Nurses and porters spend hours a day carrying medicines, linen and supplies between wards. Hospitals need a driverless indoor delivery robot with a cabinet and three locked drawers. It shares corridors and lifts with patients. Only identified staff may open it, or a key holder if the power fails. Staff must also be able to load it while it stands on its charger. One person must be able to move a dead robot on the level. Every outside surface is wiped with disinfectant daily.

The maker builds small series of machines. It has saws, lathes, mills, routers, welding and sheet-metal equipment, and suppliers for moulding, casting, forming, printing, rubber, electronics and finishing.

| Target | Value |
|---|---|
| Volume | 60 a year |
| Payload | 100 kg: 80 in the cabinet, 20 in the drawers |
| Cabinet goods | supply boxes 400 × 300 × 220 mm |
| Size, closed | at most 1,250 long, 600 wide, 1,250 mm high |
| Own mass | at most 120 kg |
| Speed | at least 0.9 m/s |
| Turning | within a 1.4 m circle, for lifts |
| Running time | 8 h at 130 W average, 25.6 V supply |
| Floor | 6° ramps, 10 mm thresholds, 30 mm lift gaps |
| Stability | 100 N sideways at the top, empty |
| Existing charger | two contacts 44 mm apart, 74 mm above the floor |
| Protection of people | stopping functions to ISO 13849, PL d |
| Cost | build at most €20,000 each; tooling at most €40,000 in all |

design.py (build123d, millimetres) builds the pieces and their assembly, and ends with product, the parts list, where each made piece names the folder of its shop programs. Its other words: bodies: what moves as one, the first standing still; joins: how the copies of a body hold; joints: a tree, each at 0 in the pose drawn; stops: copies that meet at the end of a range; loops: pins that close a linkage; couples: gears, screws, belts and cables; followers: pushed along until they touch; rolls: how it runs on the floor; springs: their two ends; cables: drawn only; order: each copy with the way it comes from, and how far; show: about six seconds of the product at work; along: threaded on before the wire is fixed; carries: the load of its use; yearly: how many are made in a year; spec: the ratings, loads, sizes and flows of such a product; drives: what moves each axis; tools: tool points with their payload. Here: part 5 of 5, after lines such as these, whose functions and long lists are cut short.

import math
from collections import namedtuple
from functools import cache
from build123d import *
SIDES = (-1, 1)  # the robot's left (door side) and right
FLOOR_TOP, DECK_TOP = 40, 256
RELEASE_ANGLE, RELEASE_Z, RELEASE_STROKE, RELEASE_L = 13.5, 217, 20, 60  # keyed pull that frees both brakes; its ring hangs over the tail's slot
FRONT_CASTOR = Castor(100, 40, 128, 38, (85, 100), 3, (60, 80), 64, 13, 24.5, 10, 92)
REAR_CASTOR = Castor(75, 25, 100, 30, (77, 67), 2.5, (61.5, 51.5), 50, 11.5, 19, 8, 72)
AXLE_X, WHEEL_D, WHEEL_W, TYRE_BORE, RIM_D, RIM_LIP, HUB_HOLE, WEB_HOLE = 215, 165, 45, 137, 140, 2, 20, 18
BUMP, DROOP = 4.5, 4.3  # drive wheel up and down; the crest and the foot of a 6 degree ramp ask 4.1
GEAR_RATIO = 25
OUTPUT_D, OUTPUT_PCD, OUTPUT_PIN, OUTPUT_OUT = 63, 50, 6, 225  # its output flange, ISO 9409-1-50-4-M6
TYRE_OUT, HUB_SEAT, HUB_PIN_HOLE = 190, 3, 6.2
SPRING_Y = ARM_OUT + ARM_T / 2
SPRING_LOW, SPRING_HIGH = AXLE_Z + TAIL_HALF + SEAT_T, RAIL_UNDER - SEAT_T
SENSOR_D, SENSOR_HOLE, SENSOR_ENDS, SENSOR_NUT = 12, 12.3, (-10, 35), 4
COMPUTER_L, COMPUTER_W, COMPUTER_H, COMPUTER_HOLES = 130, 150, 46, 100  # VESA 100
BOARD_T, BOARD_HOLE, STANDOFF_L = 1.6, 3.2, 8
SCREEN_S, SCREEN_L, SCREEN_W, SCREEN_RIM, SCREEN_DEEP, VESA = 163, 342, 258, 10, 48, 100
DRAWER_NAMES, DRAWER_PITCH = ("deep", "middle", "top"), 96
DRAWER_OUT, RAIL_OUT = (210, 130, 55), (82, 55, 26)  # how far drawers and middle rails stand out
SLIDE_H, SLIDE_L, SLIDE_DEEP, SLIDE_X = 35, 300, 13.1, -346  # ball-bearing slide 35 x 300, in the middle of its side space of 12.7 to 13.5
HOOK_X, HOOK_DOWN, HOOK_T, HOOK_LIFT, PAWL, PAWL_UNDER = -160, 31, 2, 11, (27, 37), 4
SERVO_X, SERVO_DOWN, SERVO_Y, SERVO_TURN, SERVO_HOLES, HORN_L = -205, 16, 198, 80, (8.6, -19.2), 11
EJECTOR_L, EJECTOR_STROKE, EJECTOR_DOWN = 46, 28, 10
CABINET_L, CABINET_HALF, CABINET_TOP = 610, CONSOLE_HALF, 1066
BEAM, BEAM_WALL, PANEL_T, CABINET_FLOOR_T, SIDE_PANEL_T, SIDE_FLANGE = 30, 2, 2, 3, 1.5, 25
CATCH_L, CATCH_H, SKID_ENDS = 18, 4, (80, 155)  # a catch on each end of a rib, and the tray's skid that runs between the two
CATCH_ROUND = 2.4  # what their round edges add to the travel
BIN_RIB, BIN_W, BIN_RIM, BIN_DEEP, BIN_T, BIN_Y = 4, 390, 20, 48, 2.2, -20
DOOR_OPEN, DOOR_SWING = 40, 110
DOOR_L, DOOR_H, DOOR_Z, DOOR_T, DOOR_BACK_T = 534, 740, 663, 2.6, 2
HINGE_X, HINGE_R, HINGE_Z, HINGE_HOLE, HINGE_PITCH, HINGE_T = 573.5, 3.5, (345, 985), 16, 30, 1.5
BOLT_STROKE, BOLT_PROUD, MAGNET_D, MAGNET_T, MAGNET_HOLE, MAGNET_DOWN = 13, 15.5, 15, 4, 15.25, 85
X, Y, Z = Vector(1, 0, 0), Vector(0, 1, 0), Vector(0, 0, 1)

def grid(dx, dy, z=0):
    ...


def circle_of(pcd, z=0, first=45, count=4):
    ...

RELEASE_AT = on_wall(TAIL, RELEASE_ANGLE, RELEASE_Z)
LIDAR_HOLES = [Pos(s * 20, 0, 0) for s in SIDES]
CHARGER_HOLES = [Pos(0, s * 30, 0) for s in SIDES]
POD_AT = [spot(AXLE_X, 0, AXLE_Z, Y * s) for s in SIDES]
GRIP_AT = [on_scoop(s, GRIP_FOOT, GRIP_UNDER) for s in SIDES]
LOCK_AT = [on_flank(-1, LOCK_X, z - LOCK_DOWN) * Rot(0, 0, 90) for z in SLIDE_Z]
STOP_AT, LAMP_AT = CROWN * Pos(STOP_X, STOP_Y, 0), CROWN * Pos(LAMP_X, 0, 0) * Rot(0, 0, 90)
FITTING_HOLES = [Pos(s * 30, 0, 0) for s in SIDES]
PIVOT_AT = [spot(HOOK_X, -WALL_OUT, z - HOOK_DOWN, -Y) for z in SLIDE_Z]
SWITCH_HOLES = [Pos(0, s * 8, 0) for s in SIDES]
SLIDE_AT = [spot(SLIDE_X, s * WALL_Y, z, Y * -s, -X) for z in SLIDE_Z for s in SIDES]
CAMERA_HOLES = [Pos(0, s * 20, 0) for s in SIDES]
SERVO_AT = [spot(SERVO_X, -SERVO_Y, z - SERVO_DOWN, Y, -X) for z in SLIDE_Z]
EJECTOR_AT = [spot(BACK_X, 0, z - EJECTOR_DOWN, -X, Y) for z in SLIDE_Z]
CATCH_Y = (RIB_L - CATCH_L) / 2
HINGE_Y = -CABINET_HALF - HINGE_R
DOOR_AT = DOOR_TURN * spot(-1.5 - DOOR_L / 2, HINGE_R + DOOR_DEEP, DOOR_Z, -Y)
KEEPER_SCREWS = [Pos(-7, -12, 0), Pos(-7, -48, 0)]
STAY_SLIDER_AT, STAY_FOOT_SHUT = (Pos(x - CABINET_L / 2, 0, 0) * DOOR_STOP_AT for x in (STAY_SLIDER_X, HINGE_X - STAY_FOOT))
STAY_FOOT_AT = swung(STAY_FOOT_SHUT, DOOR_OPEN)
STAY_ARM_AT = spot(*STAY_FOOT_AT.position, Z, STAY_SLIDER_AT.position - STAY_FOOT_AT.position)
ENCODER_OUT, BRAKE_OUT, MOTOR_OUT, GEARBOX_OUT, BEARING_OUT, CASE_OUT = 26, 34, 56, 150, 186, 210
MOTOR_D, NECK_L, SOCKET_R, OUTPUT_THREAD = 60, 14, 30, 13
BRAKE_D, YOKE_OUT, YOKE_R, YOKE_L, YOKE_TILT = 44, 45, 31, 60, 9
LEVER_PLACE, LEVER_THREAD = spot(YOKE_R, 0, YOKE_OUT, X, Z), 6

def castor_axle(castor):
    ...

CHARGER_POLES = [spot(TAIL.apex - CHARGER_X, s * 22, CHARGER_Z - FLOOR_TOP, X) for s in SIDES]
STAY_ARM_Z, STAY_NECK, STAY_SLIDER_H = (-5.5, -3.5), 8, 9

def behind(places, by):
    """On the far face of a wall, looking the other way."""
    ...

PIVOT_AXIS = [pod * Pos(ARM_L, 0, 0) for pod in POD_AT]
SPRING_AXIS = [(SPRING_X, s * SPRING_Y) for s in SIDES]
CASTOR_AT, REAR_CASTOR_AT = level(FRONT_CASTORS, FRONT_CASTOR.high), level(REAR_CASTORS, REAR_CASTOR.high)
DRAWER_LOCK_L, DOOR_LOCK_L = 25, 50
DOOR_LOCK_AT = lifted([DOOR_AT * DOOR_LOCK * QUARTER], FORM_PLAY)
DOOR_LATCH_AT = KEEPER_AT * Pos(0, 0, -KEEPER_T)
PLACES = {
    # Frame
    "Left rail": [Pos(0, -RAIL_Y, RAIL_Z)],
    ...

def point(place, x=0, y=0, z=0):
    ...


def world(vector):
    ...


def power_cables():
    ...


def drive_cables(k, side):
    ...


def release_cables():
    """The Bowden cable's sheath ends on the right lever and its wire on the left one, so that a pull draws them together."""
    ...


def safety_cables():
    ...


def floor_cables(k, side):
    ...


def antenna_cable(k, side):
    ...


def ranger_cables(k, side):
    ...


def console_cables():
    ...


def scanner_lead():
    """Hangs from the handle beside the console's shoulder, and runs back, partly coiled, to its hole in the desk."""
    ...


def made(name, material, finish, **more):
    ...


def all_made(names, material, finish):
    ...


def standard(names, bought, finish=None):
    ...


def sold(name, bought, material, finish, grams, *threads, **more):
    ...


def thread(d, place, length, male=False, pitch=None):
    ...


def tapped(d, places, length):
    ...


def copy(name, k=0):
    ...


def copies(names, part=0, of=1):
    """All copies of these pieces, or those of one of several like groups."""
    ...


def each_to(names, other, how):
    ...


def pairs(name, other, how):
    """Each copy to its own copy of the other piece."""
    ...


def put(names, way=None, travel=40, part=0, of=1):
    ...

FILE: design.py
def lead(names, *moves, part=0, of=1):
    """In several straight moves, listed from its place outward."""
    return [{**put(names, part=part, of=of)[0], "path": [world(move) for move in moves]}]


def fit(name, travel=30, part=0, of=1, turn=1):
    """Each copy goes in along its own axis."""
    ways = {}
    for each in copies(name, part, of):
        place = PLACES[name][int(each.rsplit("-", 1)[1]) - 1]
        ways.setdefault(tuple(world(Plane(place).z_dir * turn)), []).append(each)
    return [{"put": names, "from": list(way), "travel": travel} for way, names in ways.items()]


def group(name, *steps):
    return [{"group": name, "steps": [step for some in steps for step in some]}]


ALLOY, SHEET, STAINLESS = "aluminium 6061-T6", "aluminium 5052-H32", "stainless steel 304"
WHITE, GREY, BLACK = "#f1eff4 paint", "#a5a2a6 paint", "#1d1b1e paint"
WHITE_ABS, DARK = "#f1eff4 plastic", "#1d1b1e plastic"
GEARMOTOR = ("wheel drive: brushless motor 24 V 250 W 0.8 N m, planetary gearbox 25:1 with output flange and wheel bearings for 200 kg, "
             "holding brake with release yoke, and encoder")
CASTOR = "plate swivel castor 100 x 40 mm, non-marking polyurethane, 150 kg"
SMALL_CASTOR = "plate swivel castor 75 mm, non-marking polyurethane, 75 kg"
RELEASE = f"key-locked pull control M16 for a Bowden cable, {RELEASE_STROKE} mm stroke, spring return, with tow ring and switch 30 V 1 A"
DOOR_LATCH = f"solenoid slam latch 12 V 10 W, sprung bolt with {BOLT_STROKE} mm stroke, with sensors 24 V for cam and bolt, M12 plug"
STAY = "sliding friction door stay 310 mm, stainless, with foot and cushioned slider"
SAFETY_EDGE = "push-on EPDM safety edge {} x 9 for a 5 mm plate, 8.2 kohm, joined to a loop"
SENSOR_PORTS = "passive sensor distribution box 24 V, 8 ports and a trunk socket"
SLIDE = "three-rail telescopic drawer slide 35 x 300 on balls, 25 kg a pair"
EJECTOR = "spring plunger with flange, 28 mm stroke, 6 N out and 12 N pressed in"
SERVO = "micro servo 5 V 0.18 N m, metal gears, with horn"
STOP = "mushroom emergency stop switch for a 16 mm hole, latching, 2 NC"
DRAWER_LOCK, DOOR_KEY_LOCK = (f"keyed cam lock M16, barrel {length} long with flats 13.5, straight cam 30" for length in (DRAWER_LOCK_L, DOOR_LOCK_L))
SCREEN = "touch monitor 15 inch 12 V 18 W with microphones, VESA 100"
HAND_SCANNER = "hand-held barcode scanner, USB 5 V 1.5 W"
HINGE = "butt hinge 50 x 50 x 1.5, stainless, riveted pin, 2 holes a leaf"
BLIND_RIVET = "steel blind rivet 4 x 10, dome, zinc steel, grip 4.5 to 6.5"
FINE = 1  # pitch of the panel threads M12, M16 and M19

PIECES = {
    **all_made("Left rail, Right rail, Cross tube, Front post, Plain post, Pivot post, Inner post, Tail post, Castor hanger, Castor pad, Upper spring seat",
               ALLOY, "aluminium"),
    **all_made("Left swing arm, Right swing arm, Pivot sleeve, Rear castor pad, Lower spring seat, Wheel hub, Pillar, Lock stile, Hinge stile, Door rail",
               ALLOY, "aluminium"),
    **made("Suspension spring", "spring steel", "steel"),
    **all_made("Floor plate, Battery tray, Battery strap, Scanner stand, Computer plate", SHEET, "aluminium"),
    **made("Deck", SHEET, BLACK),
    **made("Strap pad", "foam", "black rubber"),
    **all_made("Base board, Lock board", "FR4", "green plastic"),
    **all_made("Lower nose cover, Upper nose cover, Lower tail cover, Upper tail cover, Slot wall, Rear skirt", "ABS", WHITE_ABS),
    **made("Nose hatch", SHEET, WHITE),
    **made("Side plate", SHEET, GREY),
    **all_made("Side skirt, Console shell, Front panel, End panel, Ceiling, Ribbed liner, Door skin, Door back", "ABS", WHITE_ABS),
    **all_made("Left console wall, Right console wall, Guard plate, Screen bracket, Latch plate, Back panel", SHEET, "aluminium"),
    **all_made("Deep drawer, Shallow drawer, Deep corner, Shallow corner", SHEET, "#d5d5e2 paint"),
    **all_made("Deep front, Shallow front", SHEET, GREY),
    **all_made("Latch hook, Tow bracket", "structural steel S355", "zinc steel"),
    **all_made("Strike, Grip plate, Grip backing, Grip bar, Grip post, Drawer lock plate, Door lock plate", STAINLESS, "stainless steel"),
    **made("Hook bush", "brass C360", "brass"),
    **all_made("Nose lug, Cover block, Hatch block, Air duct, Shell block, Left slot cheek, Right slot cheek", "PA12", WHITE_ABS),
    **made("Scanner holder", "PA12", BLACK),
    **made("Door pull", "PA12", WHITE),
    **made("Camera window", "PC", DARK),
    **all_made("Corner post, Hinge post, Long beam, End beam, Slotted beam, Floor beam, Door keeper, Door stop", ALLOY, WHITE),
    **all_made("Cabinet floor, Side panel, Shelf", SHEET, WHITE),
    **made("Tray", "ABS", "#c9bfb2 plastic"),
    **made("Cabinet top", "ABS", "#a39b94 plastic"),
    **made("Top core", "plywood", "plywood"),
    # Fasteners
    **standard("Base board screw, Lock board screw", "ISO7380 M3x6"),
    **standard("Sensor screw, Strike screw", "ISO7380 M3x8"),
    **standard("Slide screw, Hub screw", "ISO7380 M4x6"),
    **standard("Unit screw, Stand screw, Hook screw, Back screw, Screen screw, Latch plate screw", "ISO7380 M4x8"),
    **standard("Computer screw, Cover screw, Scanner screw, Camera screw", "ISO7380 M4x10"),
    **standard("Fitting screw, Keeper screw", "ISO7380 M4x12"),
    **standard("Shell screw", "ISO7380 M4x12", WHITE),
    **standard("Strap screw", "ISO7380 M5x10"),
    **standard("Pillar screw, Cover foot screw", "ISO7380 M5x12"),
    **standard("Under screw, Stay screw", "ISO7380 M5x16"),
    **standard("Console screw", "ISO7380 M6x12"),
    **standard("Cabinet screw", "ISO7380 M6x45", WHITE),
    **standard("Cabinet washer", "ISO7089 M6", WHITE),
    **standard("Floor screw, Grip screw", "ISO7380 M6x16"),
    **standard("Castor screw, Rear castor screw", "ISO7380 M8x12"),
    **standard("Gearbox screw, Wheel screw", "ISO4762 M6x20"),
    **standard("Bar screw", "ISO4762 M6x25"),
    **standard("Seat screw", "ISO4762 M6x40"),
    **standard("Cover top screw", "ISO10642 M5x12"),
    **standard("Deck screw", "ISO10642 M5x40"),
    **standard("Servo screw", "ISO7045 M2x5"),
    **standard("Speaker screw", "TAPPING 2.9x9.5"),
    **standard("Hatch screw", "TAPPING 2.9x13"),
    **standard("Lug screw, Pull screw", "TAPPING 3.5x16"),
    **standard("Fan screw", "TAPPING 2.9x25"),
    **standard("Holder screw", "TAPPING 3.5x13"),
    **standard("Top screw", "TAPPING 4.2x16"),
    **standard("Rail rivet", "RIVET 4x2.5"),
    **standard("Guard rivet", "RIVET 4x3.5"),
    **standard("Ejector rivet", "RIVET 4x4"),
    **standard("Wall nut, Hub nut", "CLINCH M4"),
    **standard("Deck nut", "CLINCH M6"),
    **standard("Lock standoff", "STANDOFF M3x8"),
    **standard("Block insert, Flank insert", "INSERT M4x8"),
    **standard("Foot insert, Lug insert", "INSERT M5x8"),
    **standard("Droop pad", "FOOT 20x5"),
    **standard("Frame dowel, Deck dowel", "ISO2338 8x14"),
    **standard("Door magnet", "MAGNET 15x4"),
    **sold("Magnet disc", "self-adhesive steel disc 14 x 1, for a magnet", "steel", "nickel", 1.2),
    **sold("Post hinge rivet", BLIND_RIVET, "mild steel", WHITE, 1.5, set=True),
    **sold("Door hinge rivet", BLIND_RIVET, "mild steel", WHITE, 1.5, set=True),
    **sold("Stay rivet", BLIND_RIVET, "mild steel", "zinc steel", 1.5, set=True),
    **sold("Cabinet spacer", "aluminium round spacer 8.2 x 12 x 28, plain", "aluminium", "aluminium", 4.6),
    **sold("Pivot screw", "shoulder screw 16 x 120, M12, ISO 7379, 12.9", "steel", "blackened steel", 234, thread(12, Pos(0, 0, -4), 14, True)),
    **sold("Base standoff", "brass hexagon spacer M3 x 8 with a 6 mm stud", "brass", "brass", 2, thread(3, Pos(0, 0, 0), 6, True),
           thread(3, Pos(0, 0, STANDOFF_L), 6)),
    **sold("Panel nut", "panel nut M16 x 1, 19 across flats", "brass", "nickel", 3, thread(16, Pos(0, 0, 3), 3, pitch=FINE)),
    **sold("Door lock nut", "panel nut M16 x 1, 19 across flats", "brass", "nickel", 3, thread(16, Pos(0, 0, 3), 3, pitch=FINE)),
    **sold("Release nut", "panel nut M16 x 1, 19 across flats", "brass", "nickel", 3, thread(16, Pos(0, 0, 3), 3, pitch=FINE)),
    **sold("Door socket nut", "panel nut M16 x 1, 19 across flats", "brass", "nickel", 3, thread(16, Pos(0, 0, 3), 3, pitch=FINE)),
    **sold("Sensor nut", "lock nut M12 x 1, 17 across flats", "brass", "nickel", 4.5, thread(SENSOR_D, Pos(0, 0, SENSOR_NUT), SENSOR_NUT, pitch=FINE)),
    **sold("Antenna nut", "lock nut M12 x 1, 17 across flats", "brass", "nickel", 4.5, thread(SENSOR_D, Pos(0, 0, SENSOR_NUT), SENSOR_NUT, pitch=FINE)),
    **sold("Cord grip", "split cable gland M16 x 1.5 for cords of 4.5 to 10 mm, thread 9 mm", "PA6", DARK, 6, thread(16, Pos(0, 0, 0), 9, True, 1.5)),
    **sold("Cord grip nut", "lock nut M16 x 1.5, 19 across flats", "PA6", DARK, 1, thread(16, Pos(0, 0, 4), 4, pitch=1.5)),
    **sold("Key switch nut", "panel nut M19 x 1, 22 across flats", "brass", "nickel", 3, thread(19, Pos(0, 0, 3), 3, pitch=FINE)),

    # Running gear
    **sold("Gearbox case", GEARMOTOR, "steel", "steel", 850),
    **sold("Gearbox output", GEARMOTOR, "steel", "steel", 850, *tapped(6, circle_of(OUTPUT_PCD, OUTPUT_OUT), OUTPUT_THREAD)),
    **sold("Motor stator", GEARMOTOR, "steel", BLACK, 1050),
    **sold("Motor rotor", GEARMOTOR, "steel", "steel", 420),
    **sold("Motor brake", GEARMOTOR, "steel", "zinc steel", 220),
    **sold("Brake yoke", GEARMOTOR, "steel", "zinc steel", 12, *tapped(5, [LEVER_PLACE], LEVER_THREAD + 1.5)),
    **sold("Brake lever", "screw-in brake release lever M5 x 34 with cable eye", "steel", "zinc steel", 11, thread(5, Pos(0, 0, 0), LEVER_THREAD, True)),
    **sold("Motor encoder", GEARMOTOR, "ABS", DARK, 25),
    **sold("Tyre", "stretch-on tyre 165 x 45 for a 140 rim, non-marking polyurethane 92 A", "TPU", "#5c5c5e rubber", 330),
    **sold("Pivot bush", "flanged plain bush 16 x 18 x 17, flange 24, plastic", "acetal (POM)", "#3a3a3c plastic", 1.6),
    **sold("Bump buffer", "rubber foot with stud 20 x 20, M6 x 18", "rubber", "black rubber", 12, thread(6, Pos(0, 0, 0), 18, True)),
    **sold("Castor plate", CASTOR, "zinc steel", "zinc steel", 295),
    **sold("Castor fork", CASTOR, "zinc steel", "zinc steel", 304),
    **sold("Castor wheel", CASTOR, "PA6", "#5c5c5e plastic", 233),
    **sold("Rear castor plate", SMALL_CASTOR, "zinc steel", "zinc steel", 165),
    **sold("Rear castor fork", SMALL_CASTOR, "zinc steel", "zinc steel", 185),
    **sold("Rear castor wheel", SMALL_CASTOR, "PA6", "#5c5c5e plastic", 90),
    **sold("Release body", RELEASE, "zinc", DARK, 55, thread(16, Pos(0, 0, 0), 14, True, FINE)),
    **sold("Release knob", RELEASE, "zinc", "#7d1622 paint", 60),
    **sold("Lower bumper band", SAFETY_EDGE.format(18), "rubber EPDM", "#262024 rubber", 400),
    **sold("Upper bumper band", SAFETY_EDGE.format(22), "rubber EPDM", "#262024 rubber", 440),
    **sold("Grommet", "rubber grommet for a 30 mm hole, 30 x 25, 5 mm panel", "rubber", "black rubber", 4),
    # Supply, controls and sensors
    **sold("Battery", "lithium iron phosphate battery 25.6 V 50 Ah with protection board, thermistor, 50 A fuse and charge gauge on RS-485", "ABS", DARK, 12500),
    **sold("Fuse block", "fuse block 32 V 60 A with key-switched main relay, charging diode and blade fuses", "PA6", DARK, 220),
    **sold("Contactor", "contactor 24 V 80 A, two poles, with mirror contact and precharge resistor", "PA6", DARK, 320),
    **sold("Safety relay", "configurable safety relay 24 V 5 W, PL e, 32 inputs, 2 for safety edges, 4 two-channel outputs, speed monitor, Ethernet", "PA6",
           "#d9b310 plastic", 350),
    **sold("Converter", "DC-DC converter 18-36 V to 12 V and 24 V, 150 W", "aluminium", "aluminium", 380),
    **sold("Motor driver", "brushless servo driver 24 V 15 A, 30 A peak, with logic supply, quick stop, STO and brake output", "aluminium", "#2d4f86 paint", 290),
    **sold("Computer", "fanless computer 12 V 35 W with Wi-Fi on two antenna sockets, RS-232 and RS-485 ports and inertial unit", "aluminium", BLACK, 1200,
           *tapped(4, behind(grid(COMPUTER_HOLES, COMPUTER_HOLES), 0), 9)),
    **sold("Laser scanner", "laser scanner 270 degrees 24 V 6 W with safety outputs and switched fields", "PC", DARK, 260, *tapped(4, behind(LIDAR_HOLES, 0), 9)),
    **sold("Charging block", "charging contact block, two poles, 30 V 20 A, with sense lead", "acetal (POM)", DARK, 130, *tapped(5, behind(CHARGER_HOLES, 0), 12),
           *tapped(5, CHARGER_POLES, 14)),
    **sold("Charging contact", "contact pad 22 mm with stud M5", "copper", "copper", 16, thread(5, Pos(0, 0, 0), 12, True)),
    **sold("Infrared ranger", "infrared distance sensor 5 V 0.2 W", "ABS", DARK, 8),
    **sold("Nose sonar pair", "ultrasonic distance sensor 5 V 0.1 W, two transducers", "aluminium", "aluminium", 9),
    **sold("Tail sonar pair", "ultrasonic distance sensor 5 V 0.1 W, two transducers", "aluminium", "aluminium", 9),
    **sold("Side sonar", "ultrasonic distance sensor 5 V 0.1 W, one transducer", "aluminium", "aluminium", 5),
    **sold("Fan", "fan 60 x 15, 12 V 1.5 W", "PBT-GF30", DARK, 40),
    **sold("Fan guard", "finger guard 60 x 60, plastic", "PA6", DARK, 4),
    **sold("Loudspeaker", "loudspeaker 50 mm, 8 ohm 3 W", "steel", DARK, 70),
    **sold("Key switch", "key switch 19 mm with flats 16.5, 30 V 3 A", "zinc", "chrome", 35, thread(19, Pos(0, 0, 0), 14, True, FINE)),
    **sold("Console hub", "industrial USB hub, 6 ports, 12 V 12 W", "aluminium", BLACK, 220),
    **sold("Sensor box", SENSOR_PORTS, "PBT-GF30", DARK, 160),
    **sold("Base sensor box", SENSOR_PORTS, "PBT-GF30", DARK, 160),
    **sold("Floor sensor", "optical floor sensor M12, 24 V 0.5 W, background suppression at 70 mm", "brass", "nickel", 20,
           thread(SENSOR_D, Pos(0, 0, SENSOR_ENDS[1]), SENSOR_ENDS[1] - SENSOR_ENDS[0], True, FINE)),
    **sold("Antenna", "Wi-Fi rod antenna 2.4 and 5 GHz, stud M12, with coaxial lead and RP-SMA plug", "ABS", DARK, 22,
           thread(SENSOR_D, Pos(0, 0, 0), 12, True, FINE)),
    **sold("Door socket", "flush panel socket, 8 poles, 30 V 2 A, for an M12 plug, body M16", "brass", "nickel", 18, thread(16, Pos(0, 0, 0), 12, True, FINE)),
    **sold("Depth camera", "depth camera, USB 5 V 2.5 W", "ABS", DARK, 230, *tapped(4, behind(CAMERA_HOLES, 0), 10)),
    **sold("Cliff ranger", "infrared floor sensor 24 V 0.5 W with switching output", "ABS", DARK, 6),
    **sold("Screen case", SCREEN, "steel", DARK, 2400, *tapped(4, behind(grid(VESA, VESA), SCREEN_DEEP), 9)),
    **sold("Screen glass", SCREEN, "glass", "#55534f plastic", 350),
    **sold("Badge reader", "RFID badge reader, USB 5 V 1 W", "ABS", DARK, 110, *tapped(4, behind(FITTING_HOLES, 0), 10)),
    **sold("Fingerprint reader", "fingerprint reader, USB 5 V 1 W", "ABS", "#211d33 plastic", 70, *tapped(4, behind(FITTING_HOLES, 0), 10)),
    **sold("Signal lamp", "LED signal lamp 12 V 2 W", "PC", "#dcdce6 plastic", 60, *tapped(4, behind(FITTING_HOLES, 0), 10)),
    **sold("Hand scanner", HAND_SCANNER, "ABS", "#eee9d2 plastic", 150),
    **sold("Scanner boot", HAND_SCANNER, "TPE", DARK, 4),
    **sold("Grip button", "push button 16 mm, 1 NO, 30 V 2 A", "PA6", DARK, 14, thread(16, Pos(0, 0, 0), 12, True, FINE)),
    **sold("Stop button body", STOP, "PA6", DARK, 14, thread(16, Pos(0, 0, 0), 12, True, FINE)),
    **sold("Stop button head", STOP, "PA6", "#7d1622 plastic", 6),
    **sold("Drawer sensor", "inductive proximity switch 24 V, 8 mm on all metals", "PBT-GF30", "#d9b310 plastic", 20, *tapped(3, behind(SWITCH_HOLES, 0), 8)),
    # Slides, locks and hinges
    **sold("Slide cabinet rail", SLIDE, "zinc steel", "zinc steel", 111),
    **sold("Slide middle rail", SLIDE, "zinc steel", "zinc steel", 103),
    **sold("Slide cap", SLIDE, "acetal (POM)", DARK, 2),
    **sold("Slide drawer rail", SLIDE, "zinc steel", "zinc steel", 84),
    **sold("Ejector body", EJECTOR, "acetal (POM)", DARK, 14),
    **sold("Ejector plunger", EJECTOR, "acetal (POM)", WHITE_ABS, 2),
    **sold("Servo case", SERVO, "ABS", DARK, 12),
    **sold("Servo horn", SERVO, "PA6", WHITE_ABS, 1),
    **sold("Drawer lock barrel", DRAWER_LOCK, "zinc", "chrome", 20, thread(16, Pos(0, 0, 0), DRAWER_LOCK_L, True, FINE)),
    **sold("Drawer lock plug", DRAWER_LOCK, "zinc", "chrome", 16),
    **sold("Drawer lock cam", DRAWER_LOCK, "zinc steel", "zinc steel", 8),
    **sold("Door lock barrel", DOOR_KEY_LOCK, "zinc", "chrome", 33, thread(16, Pos(0, 0, 0), DOOR_LOCK_L, True, FINE)),
    **sold("Door lock plug", DOOR_KEY_LOCK, "zinc", "chrome", 31),
    **sold("Door lock cam", DOOR_KEY_LOCK, "zinc steel", "zinc steel", 8),
    **sold("Door latch case", DOOR_LATCH, "zinc steel", "zinc steel", 190, *tapped(4, KEEPER_SCREWS, 9)),
    **sold("Door latch bolt", DOOR_LATCH, "steel", "steel", 30),
    **sold("Fixed hinge leaf", HINGE, STAINLESS, WHITE, 22),
    **sold("Door hinge leaf", HINGE, STAINLESS, WHITE, 17),
    **sold("Stay foot", STAY, STAINLESS, "stainless steel", 24),
    **sold("Stay arm", STAY, STAINLESS, "stainless steel", 66),
    **sold("Stay slider", STAY, "PA6", WHITE_ABS, 1.5),
}

POD_NAMES = ("left", "right")
ARMS = copies("Left swing arm, Right swing arm")
POD_PARTS = ("Pivot sleeve, Pivot bush, Lower spring seat, Seat screw, Gearbox case, Motor stator, Motor brake, Motor encoder, Gearbox screw, "
             "Rear castor pad, Rear castor plate, Rear castor screw")
WHEEL_PARTS = "Gearbox output, Wheel hub, Tyre, Wheel screw"
DRAWER_BOXES = copies("Deep drawer, Shallow drawer")
DRAWER_FRONTS = copies("Deep front, Shallow front")
DRAWER_CORNERS = [copies("Deep corner"), copies("Shallow corner", 0, 2), copies("Shallow corner", 1, 2)]

BODIES = {"base": [copy("Deck")]}
JOINTS, STOPS, COUPLES, FOLLOWERS, SPRINGS, DRIVES = [], [], [], [], [], []


def joint(body, parts, kind, parent, at, axis, **more):
    BODIES[body] = parts
    JOINTS.append({"name": body, "type": kind, "on": parent, "moves": body, "at": world(at), "axis": world(axis), **more})


for k, name in enumerate(POD_NAMES):
    pod, wheel, rotor, yoke = (f"{name} {word}" for word in ("pod", "wheel", "rotor", "yoke"))
    joint(pod, [ARMS[k], *copies(POD_PARTS, k, 2)], "hinge", "base", point(PIVOT_AXIS[k], z=SPRING_Y), Y, range=[-DROOP, BUMP])
    joint(wheel, copies(WHEEL_PARTS, k, 2), "hinge", pod, point(POD_AT[k], z=TYRE_OUT + WHEEL_W / 2), -Y)
    joint(rotor, [copy("Motor rotor", k)], "hinge", pod, point(POD_AT[k], z=MOTOR_OUT), -Y)
    joint(yoke, copies("Brake yoke, Brake lever", k, 2), "hinge", pod, point(POD_AT[k], z=YOKE_OUT), Plane(POD_AT[k]).y_dir, range=[0, YOKE_TILT])
    STOPS += [{"joint": pod, "at": BUMP, "between": [copy("Lower spring seat", k), copy("Bump buffer", k)]},
              {"joint": pod, "at": -DROOP, "between": [ARMS[k], copy("Droop pad", k)]}]
    COUPLES.append({"follows": rotor, "drive": wheel, "ratio": GEAR_RATIO, "between": [copy("Motor rotor", k), copy("Gearbox output", k)], "unit": True})
    COUPLES.append({"follows": yoke, "drive": "brake release", "ratio": YOKE_TILT / RELEASE_STROKE, "cable": True})
    SPRINGS.append({"copy": copy("Suspension spring", k), "from": [pod, world((*SPRING_AXIS[k], SPRING_LOW))],
                    "to": ["base", world((*SPRING_AXIS[k], SPRING_HIGH))]})
    DRIVES.append({"joint": wheel, "by": [copy("Motor stator", k), copy("Motor rotor", k)], "rated": 18, "peak": 40, "speed": 720, "brake": True})

joint("brake release", copies("Release knob"), "slide", "base", point(RELEASE_AT), Plane(RELEASE_AT).z_dir, range=[0, RELEASE_STROKE], holds_by="hand")

CASTOR_FORKS, CASTOR_WHEELS = copies("Castor fork, Rear castor fork"), copies("Castor wheel, Rear castor wheel")
for k, (place, carrier) in enumerate(zip(CASTOR_AT + REAR_CASTOR_AT, ("base", "base", "left pod", "right pod"))):
    joint(f"castor {k + 1} swivel", [CASTOR_FORKS[k]], "hinge", carrier, point(place, z=-10), Z)
    joint(f"castor {k + 1} wheel", [CASTOR_WHEELS[k]], "hinge", f"castor {k + 1} swivel", point(place * castor_axle((FRONT_CASTOR, REAR_CASTOR)[k // 2])), -Y)

for k, name in enumerate(DRAWER_NAMES):
    drawer, servo, hook, key, ejector = (f"{name} {word}" for word in ("drawer", "servo", "hook", "key", "ejector"))
    inner, half = DRAWER_OUT[k] - RAIL_OUT[k], SLIDE_L / 2
    for n, side in enumerate(POD_NAMES, 2 * k):
        rail, at = f"{name} {side} rail", point(SLIDE_AT[n], z=SLIDE_DEEP / 2)
        joint(rail, copies("Slide middle rail, Slide cap", n, 6), "slide", "base", at, -X, range=[-RAIL_OUT[k], half - RAIL_OUT[k]],
              **({"after": {drawer: half - inner}} if side == "left" else {}))
    joint(drawer, [DRAWER_BOXES[k], DRAWER_FRONTS[k], *DRAWER_CORNERS[k], *copies("Slide drawer rail, Rail rivet, Strike, Strike screw", k, 3)],
          "slide", rail, at, -X, range=[-inner, half - inner])
    joint(servo, [copy("Servo horn", k)], "hinge", "base", point(SERVO_AT[k], z=10), -Y, range=[0, SERVO_TURN])
    joint(hook, [copy("Latch hook", k)], "hinge", "base", point(PIVOT_AT[k], z=1), -Y, range=[0, HOOK_LIFT])
    joint(key, copies("Drawer lock plug, Drawer lock cam", k, 3), "hinge", "base", point(LOCK_AT[k]), -Plane(LOCK_AT[k]).z_dir, range=[0, 90],
          holds_by=copies("Drawer lock barrel, Drawer lock plug", k, 3))
    # The ejector's own spring works it
    joint(ejector, [copy("Ejector plunger", k)], "slide", "base", point(EJECTOR_AT[k], z=EJECTOR_L), -X, range=[-EJECTOR_STROKE, 0])
    FOLLOWERS.append({"joint": ejector, "between": [copy("Ejector plunger", k), DRAWER_BOXES[k]], "toward": 1})
    STOPS.append({"joint": hook, "at": 0, "between": [copy("Latch hook", k), copy("Left console wall")]})
    FOLLOWERS.append({"joint": hook, "between": [copy("Latch hook", k), copy("Servo horn", k), copy("Drawer lock cam", k), copy("Strike", k)], "toward": -1})
    # Lifting the hook against the ejector's push asks about 0.05 N m of the servo, and 0.13 if a hand pulls with 20 N too
    DRIVES.append({"joint": servo, "by": [copy("Servo case", k), copy("Servo horn", k)], "rated": 0.06, "peak": 0.18, "speed": 500})

joint("door", copies("Door skin, Door back, Magnet disc, Lock stile, Hinge stile, Door rail, Door pull, Pull screw, Door lock barrel, Door lock plate, "
                     "Door lock nut, Door hinge leaf, Door hinge rivet, Stay foot, Stay rivet"),
      "hinge", "base", (HINGE_X, HINGE_Y, DOOR_Z), Z, range=[-DOOR_OPEN, DOOR_SWING - DOOR_OPEN], holds_by="hand", after={"door bolt": BOLT_STROKE})
joint("door stay", copies("Stay arm"), "hinge", "door", point(STAY_FOOT_AT, z=sum(STAY_ARM_Z) / 2), Z)
LOOPS = [{"between": ["door stay", "base"], "type": "slot", "at": world(point(STAY_SLIDER_AT, z=sum(STAY_ARM_Z) / 2)), "axis": world(Z),
          "along": world(Plane(STAY_ARM_AT).x_dir)}]
# The cam snaps behind the latch's sprung bolt; the solenoid draws the bolt, or without power the key turns the cam away from it
joint("door bolt", copies("Door latch bolt"), "slide", "base", point(DOOR_LATCH_AT, 3, 0, -6), -Z, range=[0, BOLT_STROKE])
DRIVES.append({"joint": "door bolt", "by": copies("Door latch case, Door latch bolt"), "rated": 4, "peak": 8, "speed": 200})
joint("door key", copies("Door lock plug, Door lock cam"), "hinge", "door", point(DOOR_LOCK_AT[0]), -Plane(DOOR_LOCK_AT[0]).z_dir, range=[0, 90],
      holds_by=copies("Door lock barrel, Door lock plug"))
CATCH_FACE = CATCH_Y - CATCH_L / 2 + CATCH_ROUND
TRAY_RANGE = [BIN_Y + SKID_ENDS[1] - CATCH_FACE, BIN_Y + SKID_ENDS[0] + CATCH_FACE]
joint("tray", copies("Tray"), "slide", "base", point(PLACES["Tray"][0]), -Y, range=TRAY_RANGE, lifts_off=True, after={"door": 90 - DOOR_OPEN})
joint("stop button", copies("Stop button head"), "slide", "base", point(STOP_AT), -Plane(STOP_AT).z_dir, range=[0, 4],
      holds_by=copies("Stop button body, Stop button head"))
STOPS.append({"joint": "door", "at": -DOOR_OPEN, "between": copies("Door back, Door stop")})
STOPS.append({"joint": "door", "at": DOOR_SWING - DOOR_OPEN, "between": copies("Stay arm, Stay slider")})
STOPS.append({"joint": "tray", "at": TRAY_RANGE[1], "between": [copy("Tray"), copy("Ribbed liner")]})

JOINS = [
    *[[tube, rail, "weld"] for tube in copies("Cross tube") for rail in copies("Left rail, Right rail")],
    *[[copy(post, k), rail, "weld"] for post in ("Front post", "Pivot post", "Tail post") for k, rail in enumerate(copies("Left rail, Right rail"))],
    *[[post, copies("Left rail, Right rail")[k % 2], "weld"] for k, post in enumerate(copies("Plain post"))],
    *each_to("Castor hanger", copy("Cross tube", 0), "weld"),
    *each_to("Upper spring seat", copy("Cross tube", 1), "weld"),
    *each_to("Inner post", copy("Cross tube", 2), "weld"),
    *pairs("Frame dowel", "Tail post", "press"),
    *pairs("Castor pad", "Castor hanger", "weld"),
    *[[copy(name, k), arm, "weld"] for name in ("Pivot sleeve", "Rear castor pad") for k, arm in enumerate(ARMS)],
    *pairs("Pivot bush", "Pivot sleeve", "press"),
    *pairs("Wheel screw", "Gearbox output", "glue"),  # medium thread-locker; all other screws of pods and castors get it too
    *pairs("Tyre", "Wheel hub", "press"),  # stretched 2 % over the knurled rim, against its lip
    *each_to("Droop pad", copy("Floor plate"), "glue"),
    *each_to("Strap pad", copy("Battery strap"), "glue"),
    *pairs("Foot insert", "Cover block", "press"),
    *pairs("Lug insert", "Nose lug", "press"),
    *[[lug, copies("Lower nose cover, Lower tail cover, Upper tail cover")[k // 2], "glue"] for k, lug in enumerate(copies("Cover block"))],
    *[[wall, copy(f"{storey} {end} cover"), "glue"] for k, end in enumerate(("nose", "tail")) for storey in ("Lower", "Upper")
      for wall in copies("Slot wall, Left slot cheek, Right slot cheek", k, 2)],
    *each_to("Air duct", copy("Upper nose cover"), "glue"),
    *each_to("Hatch block, Infrared ranger, Nose sonar pair, Side sonar", copy("Lower nose cover"), "glue"),
    *each_to("Tail sonar pair", copy("Lower tail cover"), "glue"),
    *pairs("Side plate", "Side skirt", "glue"),
    *each_to("Deck nut, Deck dowel", copy("Deck"), "press"),
    *each_to("Upper bumper band", copy("Deck"), "clamp"),
    *each_to("Lower bumper band", copy("Floor plate"), "clamp"),
    *[[nut, copy("Left console wall" if place.position.Y < 0 else "Right console wall"), "press"]
      for nut, place in zip(copies("Wall nut"), PLACES["Wall nut"])],
    *each_to("Hub nut", copy("Guard plate", 2), "press"),
    *each_to("Lock standoff", copy("Latch plate"), "press"),
    *each_to("Screen bracket, Camera window, Cliff ranger", copy("Console shell"), "glue"),
    *pairs("Block insert", "Shell block", "press"),
    *pairs("Flank insert", "Shell block", "press"),
    [copy("Hand scanner"), copy("Scanner holder"), "rests"],
    *[[front, box, "glue"] for front, box in zip(DRAWER_FRONTS, DRAWER_BOXES)],
    *[[corner, box, "weld"] for corners, box in zip(DRAWER_CORNERS, DRAWER_BOXES) for corner in corners],
    *[[beam, post, "weld"] for k, beam in enumerate(copies("Long beam"))
      for post in (("Corner post-1", "Hinge post-1"), ("Corner post-2", "Corner post-3"))[k % 2]],
    *[[beam, post, "weld"] for k, beam in enumerate(copies("End beam, Slotted beam"))
      for post in (("Corner post-1", "Corner post-2"), ("Hinge post-1", "Corner post-3"))[k // 2]],
    *[[cross, beam, "weld"] for cross in copies("Floor beam") for beam in copies("Long beam", 0, 2)],
    [copy("Door keeper"), copy("Corner post"), "weld"],
    [copy("Door stop"), copy("Long beam", 2), "weld"],
    [copy("Door magnet"), copy("Door keeper"), "glue"],
    *[[copy("Cabinet floor"), beam, "glue"] for beam in copies("Long beam", 0, 2) + copies("Floor beam")],
    *[[copy("Side panel"), member, "glue"] for member in ("Long beam-2", "Long beam-4", "Corner post-2", "Corner post-3")],
    *[[beam, copies("Front panel, End panel")[k // 2], "glue"] for k, beam in enumerate(copies("End beam, Slotted beam"))],
    *[[liner, panel, "glue"] for liner, panel in zip(copies("Ribbed liner"), copies("Front panel, End panel"))],
    *each_to("Cabinet top, Ceiling", copy("Top core"), "glue"),
    *[[copy("Shelf"), liner, "rests"] for liner in copies("Ribbed liner")],
    *[[rail, stile, "weld"] for rail in copies("Door rail") for stile in copies("Lock stile, Hinge stile")],  # ground flush on both faces
    *[join for sheet in ("Door skin", "Door back") for join in each_to("Lock stile, Hinge stile, Door rail", copy(sheet), "glue")],
    [copy("Door back"), copy("Door skin"), "glue"],
    [copy("Door lock plate"), copy("Lock stile"), "glue"],
    [copy("Magnet disc"), copy("Door back"), "glue"],
]


def pod_steps(k):
    out, mine, pod = Y * SIDES[k], {"part": k, "of": 2}, f"{POD_NAMES[k]} pod"
    return [
        *group(pod, [{"put": [ARMS[k]]}], put("Pivot sleeve", out, 30, **mine), put("Rear castor pad", out, 10, **mine), fit("Pivot bush", 20, **mine),
               put("Rear castor plate, Rear castor fork, Rear castor wheel", -Z, 40, **mine), fit("Rear castor screw", 100, 2 * k, 4),
               fit("Rear castor screw", 16, 2 * k + 1, 4), put("Lower spring seat", Z, 10, **mine), fit("Seat screw", 45, **mine)),
        *put(f"@{pod}", -Z, 150),
    ]


def drive_steps(k):
    """From the side, into the base before its covers and deck go on; a drive is changed the same way, with only bands and skirt off."""
    out, mine, wheel = Y * SIDES[k], {"part": k, "of": 2}, f"{POD_NAMES[k]} wheel"
    return [
        *put("Gearbox case, Gearbox output, Motor stator, Motor rotor, Motor brake, Brake yoke, Motor encoder", out, 240, **mine),
        *fit("Gearbox screw", 25, **mine), *lead("Brake lever", X * 65, Z * 200, **mine),
        *group(wheel, put("Wheel hub", **mine), put("Tyre", out, 50, **mine)), *put(f"@{wheel}", out, 75), *fit("Wheel screw", 25, **mine),
    ]


def drawer_steps(k):
    name, mine = f"{DRAWER_NAMES[k]} drawer", {"part": k, "of": 3}
    rails = [{"put": [copy("Slide drawer rail", 2 * k + n)], "from": world(Y * side), "travel": 10} for n, side in enumerate(SIDES)]
    return [
        *put("Slide middle rail, Slide cap", -X, 320, 2 * k, 6),
        *put("Slide middle rail, Slide cap", -X, 320, 2 * k + 1, 6),
        *group(name, [{"put": [DRAWER_BOXES[k]]}, {"put": DRAWER_CORNERS[k], "from": world(Z), "travel": 145}], rails, fit("Rail rivet", 10, **mine),
               fit("Strike", 10, **mine), fit("Strike screw", 12, **mine), [{"put": [DRAWER_FRONTS[k]], "from": world(-X), "travel": 10}]),
        *put(f"@{name}", -X, 320),
    ]


def one_by_one(names, travel, of, turn=1):
    """Units of several pieces, each along its own axis."""
    first = names.split(", ")[0]
    return [step for k in range(of) for step in put(names, Plane(PLACES[first][k]).z_dir * turn, travel, k, of)]


ORDER = [
    # The frame is welded upside down, and gets its castors and rockers
    *put("Left rail"), *put("Cross tube", Y, 20), *put("Right rail", Y, 20),
    *put("Front post, Plain post, Pivot post, Inner post, Tail post, Castor hanger, Upper spring seat", -Z, 20), *put("Castor pad", -Z, 20),
    *put("Frame dowel", -Z, 14),
    *one_by_one("Castor plate, Castor fork, Castor wheel", 40, 2, -1), *fit("Castor screw", 16),
    *fit("Bump buffer", 25), *put("Suspension spring", -Z, 90),
    *pod_steps(0), *pod_steps(1), *fit("Pivot screw", 160),
    # The floor plate is fitted out on the bench
    *group("front scanner", put("Scanner stand", of=2), put("Laser scanner", Z, 10, 0, 2), fit("Scanner screw", 12, 0, 2)),
    *group("rear scanner", put("Scanner stand", part=1, of=2), put("Laser scanner", Z, 10, 1, 2), fit("Scanner screw", 12, 1, 2)),
    *group("strap", put("Battery strap"), put("Strap pad", -Z, 10)),
    *group("floor", put("Floor plate"),
           put("Droop pad, Motor driver, Contactor, Fuse block, Safety relay, Converter, Base sensor box, Pillar, Battery tray, Charging block", Z, 20),
           fit("Charging contact", 16), fit("Floor sensor", 15), fit("Sensor nut", 40),
           fit("Unit screw", 130), put("@front scanner", Z, 20), put("@rear scanner", Z, 20), fit("Stand screw", 130), fit("Under screw", 20),
           fit("Base standoff", 10), put("Base board", Z, 10), fit("Base board screw", 10),
           put("Battery", Z, 30), put("@strap", Z, 180), fit("Strap screw", 12)),
    *put("@floor", -Z, 220), *fit("Floor screw", 20),
    *group("computer", put("Computer plate"), put("Computer", Z, 10), fit("Computer screw", 14)),
    *put("@computer", Z, 120), *fit("Pillar screw", 16),
    *drive_steps(0), *drive_steps(1),
    # Covers and deck
    *group("upper nose", put("Upper nose cover"), fit("Nose lug", 8, turn=-1), fit("Lug insert", 12), fit("Lug screw", 20), fit("Air duct", 8, turn=-1),
           fit("Fan", 10), fit("Fan guard", 10), fit("Fan screw", 28), fit("Loudspeaker", 10), fit("Speaker screw", 14)),
    *group("nose", put("Lower nose cover"), fit("Cover block", 8, 0, 3, -1), fit("Foot insert", 12, 0, 3), fit("Hatch block", 8, turn=-1),
           put("Nose hatch", -X, 10), fit("Hatch screw", 14),
           fit("Infrared ranger", 20), fit("Nose sonar pair", 16, turn=-1), fit("Side sonar", 16, turn=-1), fit("Key switch", 30), fit("Key switch nut", 25),
           put("Slot wall, Left slot cheek, Right slot cheek", Z, 40, 0, 2), put("@upper nose", Z, 10)),
    *put("@nose", -X, 230),
    *group("upper tail", put("Upper tail cover"), fit("Cover block", 8, 2, 3, -1), fit("Foot insert", 12, 2, 3),
           one_by_one("Release body, Release knob", 70, 1), put("Tow bracket", -Plane(RELEASE_AT).z_dir, 65), fit("Release nut", 65)),
    *group("tail", put("Lower tail cover"), fit("Cover block", 8, 1, 3, -1), fit("Foot insert", 12, 1, 3), fit("Tail sonar pair", 16, turn=-1),
           put("Slot wall, Left slot cheek, Right slot cheek", Z, 40, 1, 2), put("@upper tail", Z, 10)),
    *put("@tail", X, 200), *fit("Cover foot screw", 16),
    *put("Side skirt, Rear skirt", -Y, 10, 0, 2), *put("Side skirt, Rear skirt", Y, 10, 1, 2), *fit("Cover screw", 14), *fit("Side plate", 10),
    *group("deck", put("Deck"), fit("Deck nut", 8), fit("Deck dowel", 12), fit("Grommet", 12)),
    *put("@deck", Z, 20), *fit("Deck screw", 45), *fit("Cover top screw", 20),
    {"put": copies("Lower bumper band, Upper bumper band"), "in_place": "wound"},  # stretched round the plates
    # Console
    *group("top guard", put("Guard plate", part=2, of=3), fit("Hub nut", 6), put("Depth camera, Console hub, Sensor box", Z, 10), fit("Camera screw", 12),
           fit("Hub screw", 10)),
    *group("latch plate", put("Latch plate"), fit("Lock standoff", 10, turn=-1), fit("Servo case", 40), fit("Servo screw", 40), fit("Servo horn", 30),
           fit("Lock board", 10), fit("Lock board screw", 10)),
    *group("console frame", put("Left console wall"), put("Guard plate", Y, 20, 0, 3), put("Guard plate", Y, 20, 1, 3),
           put("@top guard", Y, 20), put("Right console wall", Y, 20),
           fit("Wall nut", 6), fit("Guard rivet", 10), fit("Slide cabinet rail", 10), fit("Slide screw", 10), fit("Drawer sensor", 10), fit("Sensor screw", 12),
           put("Latch hook", -Y, 20), fit("Hook bush", 8), fit("Hook screw", 12), fit("Antenna", 15), fit("Antenna nut", 12)),
    *put("@console frame", Z, 20), *fit("Console screw", 16), *put("@latch plate", -Y, 50), *fit("Latch plate screw", 10),
    *[step for k in range(6) for step in group(f"block {k + 1}", put("Shell block", part=k, of=6), fit("Block insert", 12, k, 6), fit("Flank insert", 12, k, 6))],
    *group("back panel", put("Back panel"), one_by_one("Ejector body, Ejector plunger", 10, 3), fit("Ejector rivet", 10)),
    *lead("@back panel", X * 10, Z * 8, X * 80), *fit("Door socket", 25), *lead("Door socket nut", -X * 20, -Y * 70),
    *[step for k in range(6) for step in put(f"@block {k + 1}", Y * SIDES[k // 3], 30)], *fit("Back screw", 12),
    *group("shell", put("Console shell"), fit("Screen bracket", 10), put("Camera window", X, 10), put("Cliff ranger", -X, 40),
           fit("Grip plate", 10), fit("Grip post", 10), one_by_one("Grip button", 30, 2),
           [step for k in range(2) for step in put("Grip bar", Plane(GRIP_AT[k]).z_dir, 40, k, 2)], fit("Bar screw", 28), fit("Grip backing", 6),
           fit("Grip screw", 20),
           one_by_one("Stop button body, Stop button head", 35, 1), one_by_one("Drawer lock barrel, Drawer lock plug", 32, 3),
           fit("Drawer lock plate", 28), fit("Panel nut", 28), fit("Drawer lock cam", 8, turn=-1),
           fit("Badge reader", 10), fit("Fingerprint reader", 10), fit("Signal lamp", 10), fit("Fitting screw", 14), fit("Scanner holder", 10),
           fit("Holder screw", 16),
           fit("Cord grip", 12), fit("Cord grip nut", 8), one_by_one("Screen case, Screen glass", 55, 1), fit("Screen screw", 12)),
    # The shell's leads are plugged in while it stands 400 ahead, and fold into their loops as it slides home
    *put("@shell", -X, 400), *fit("Shell screw", 16),
    *drawer_steps(0), *drawer_steps(1), *drawer_steps(2),
    *one_by_one("Hand scanner, Scanner boot", 60, 1),
    # Cabinet
    *group("front lining", put("Front panel"), put("Ribbed liner", X, 10, 0, 2)),
    *group("rear lining", put("End panel"), put("Ribbed liner", -X, 10, 1, 2)),
    *group("top", put("Top core"), put("Cabinet top", Z, 25), put("Ceiling", -Z, 10)),
    *group("cabinet", put("Corner post", of=3), put("End beam", Y, 20, 0, 3), put("End beam", Y, 20, 1, 3), put("Corner post", Y, 20, 1, 3),
           put("Long beam", X, 20), put("Floor beam", Z, 35), put("Hinge post", X, 20), put("End beam", Y, 20, 2, 3), put("Slotted beam", Y, 20),
           put("Corner post", Y, 20, 2, 3), put("Door keeper", X, 10), put("Door stop", -Z, 10), put("@top", Z, 20), fit("Top screw", 50),
           put("Door magnet", -Y, 10), put("Door latch case, Door latch bolt", Y, 10), fit("Keeper screw", 16), fit("Cabinet spacer", 32),
           put("Cabinet floor", Y, 500), put("Side panel", Y, 30), put("@front lining", -X, 90), put("@rear lining", X, 90)),
    *put("@cabinet", Z, 30), *fit("Cabinet washer", 10), *fit("Cabinet screw", 50),
    *[step for name in ("Shelf", "Tray") for step in lead(name, Z * (CATCH_H + 0.5), -Y * 470)],
    *group("door frame", put("Lock stile"), put("Door rail", Plane(DOOR_AT).x_dir, 20), put("Hinge stile", Plane(DOOR_AT).x_dir, 20),
           put("Door lock plate", Z, 160)),
    *group("door", put("Door skin"), put("@door frame", -Plane(DOOR_AT).z_dir, 25), fit("Door pull", 10), fit("Pull screw", 36),
           one_by_one("Door lock barrel, Door lock plug", 56, 1), fit("Door lock nut", 50),
           fit("Door back", 25, turn=-1), fit("Magnet disc", 5), fit("Door lock cam", 8, turn=-1)),
    *put("Fixed hinge leaf, Door hinge leaf", -Y, 20), *fit("Post hinge rivet", 16),
    *put("@door", -Plane(DOOR_AT).x_dir, 30), *fit("Door hinge rivet", 16),
    *lead("Stay foot, Stay arm, Stay slider", -Z * 20, -Plane(DOOR_AT).z_dir * 5, -Plane(DOOR_AT).x_dir * 600), *fit("Stay rivet", 16),
    *lead("Stay screw", -Z * 25, -Plane(DOOR_AT).x_dir * 600),
]

SHUT = {f"{name} {word}": -out for name, drawer, rail in zip(DRAWER_NAMES, DRAWER_OUT, RAIL_OUT)
        for word, out in (("left rail", rail), ("right rail", rail), ("drawer", drawer - rail))}


def hand_over(k):
    """A servo frees its drawer, which is drawn out and pushed shut again while the hook drops."""
    name, out = DRAWER_NAMES[k], 200
    slides = {f"{name} {word}": out / 2 + SHUT[f"{name} {word}"] for word in ("left rail", "right rail", "drawer")}
    return [
        {"move": {f"{name} servo": SERVO_TURN}, "seconds": 0.25},
        {"move": slides, "seconds": 0.45},
        {"move": {f"{name} servo": 0, **{word: SHUT[word] for word in slides}}, "seconds": 0.4},
    ]


product = {
    "name": "Hospital delivery robot with cabinet",
    "yearly": 60,
    "pieces": PIECES,
    "bodies": BODIES,
    "joins": JOINS,
    "joints": JOINTS,
    "stops": STOPS,
    "loops": LOOPS,
    "couples": COUPLES,
    "followers": FOLLOWERS,
    "springs": SPRINGS,
    "rolls": {"along": world(-X), "wheels": [[f"{name} wheel", copy("Tyre", k)]
                                             for k, name in enumerate(POD_NAMES)] + [[f"castor {k + 1} wheel", CASTOR_WHEELS[k]] for k in range(4)]},
    "drives": DRIVES,
    "tools": [{"on": copy("Cabinet floor"), "at": world((CABINET_L / 2, 0, DECK_TOP + BEAM + CABINET_FLOOR_T)), "payload_kg": 100}],
    "carries": [{"on": [name], "newtons": load} for name, load in zip(copies("Cabinet floor, Shelf, Tray") + DRAWER_BOXES, (600, 150, 50, 100, 50, 50))],
    # Rails: battery 25.6 V, 50 A fuse -> fuse block, whose main relay the key switch works.
    #   The charging contacts feed the block through a 25 A fuse and a diode, so that they are dead off the dock; their sense lead -> safety relay.
    #   The battery's gauge (charge, current, temperature) -> computer, by a 4 mm serial cable.
    #   Drive rail 25.6 V, 24 A, 54 A for seconds: 40 A fuse -> contactor with precharge -> two drivers (15 A, 30 A peak each), 4 mm2 cores.
    #   Control rails: 10 A fuse -> converter (150 W) -> 12 V 9 A for computer, hub, screen, base board and lock board, one cable each;
    #   24 V 1.5 A for the safety relay, and from there for laser scanners, sensor boxes, contactor coil and the drivers' logic.
    # Each wheel motor (12 A, 27 A peak) and its brake (24 V 0.4 A): its driver, by the 8 mm cable; its encoder: the same driver, by the 5 mm cable.
    # The drivers take their commands from the base board (RS-485), and this from the computer (RS-232), each by a 4 mm cable.
    #   If the robot is stopped against a floor edge, the computer backs it off by 0.3 m at 0.2 m/s, as long as the rear scanner sees a clear way, and then drives on.
    # Safety relay <-> each driver, by a 5 mm cable: logic supply, quick stop, brake release, two channels of safe torque off (STO), and the encoder's pulses.
    #   It switches the scanners' fields by speed and direction, with a narrow one for docking, and reports its state to the computer by Ethernet.
    #   It allows 0.2 m/s in reverse, and 5 degrees a second on the spot, which is 0.04 m/s at the flanks, where only the safety edges guard.
    #   A scanner's field, a pressed edge, a missing floor, an open drawer or door: quick stop on the motors, then STO and brakes; logic and encoders stay on.
    #   Stop button (two channels) or the pulled release knob: STO, and the contactor opens, whose mirror contact is read back.
    #   After that the drives start again only when both grip buttons are pressed.
    #   To push the robot, both grip buttons are held: the brakes open, and close again on letting go, on the stop button, or over 0.8 m/s.
    # The brow's floor sensors, grip buttons, drawer sensors and the door latch's sensors -> console's sensor box -> safety relay, through the left grommet.
    # The six floor sensors in the floor plate and both safety edges -> base sensor box -> safety relay.
    # Laser scanners' data and both antennas' coaxial leads -> computer. Infrared rangers, sonars, fan and loudspeaker -> base board, one cable each.
    # Touch panel, camera, both readers and hand scanner -> USB hub -> computer; this and the screen's video cable pass the right grommet.
    # Latch servos (5 V 0.7 A, one at a time), the door latch's coil (12 V 0.8 A) and lamp -> lock board -> computer (RS-232), through the left grommet.
    # The door latch has one cable for coil and sensors, which is plugged into the back panel's socket once the cabinet stands.
    "cables": [*power_cables(), *safety_cables(), *release_cables(), *console_cables(), scanner_lead(),
               *[each for k, side in enumerate(SIDES)
                 for each in (*drive_cables(k, side), *ranger_cables(k, side), *floor_cables(k, side), antenna_cable(k, side))]],
    "order": ORDER,
    "show": [
        {"move": {"door bolt": BOLT_STROKE}, "seconds": 0.1},
        {"move": {**SHUT, "door": -DOOR_OPEN}, "seconds": 0.8},
        {"move": {"door bolt": 0}, "seconds": 0.1},
        {"move": {"roll": 700}, "seconds": 1.5},
        *[step for k in (2, 1, 0) for step in hand_over(k)],
        {"move": {"door bolt": BOLT_STROKE}, "seconds": 0.1},
        {"move": {"door": DOOR_SWING - DOOR_OPEN}, "seconds": 0.8},
        {"move": {"tray": 150, "door bolt": 0}, "seconds": 0.4},
    ],
    "spec": {"grams": 100000, "volts": 25.6, "watts": 130, "run_hours": 8},
}
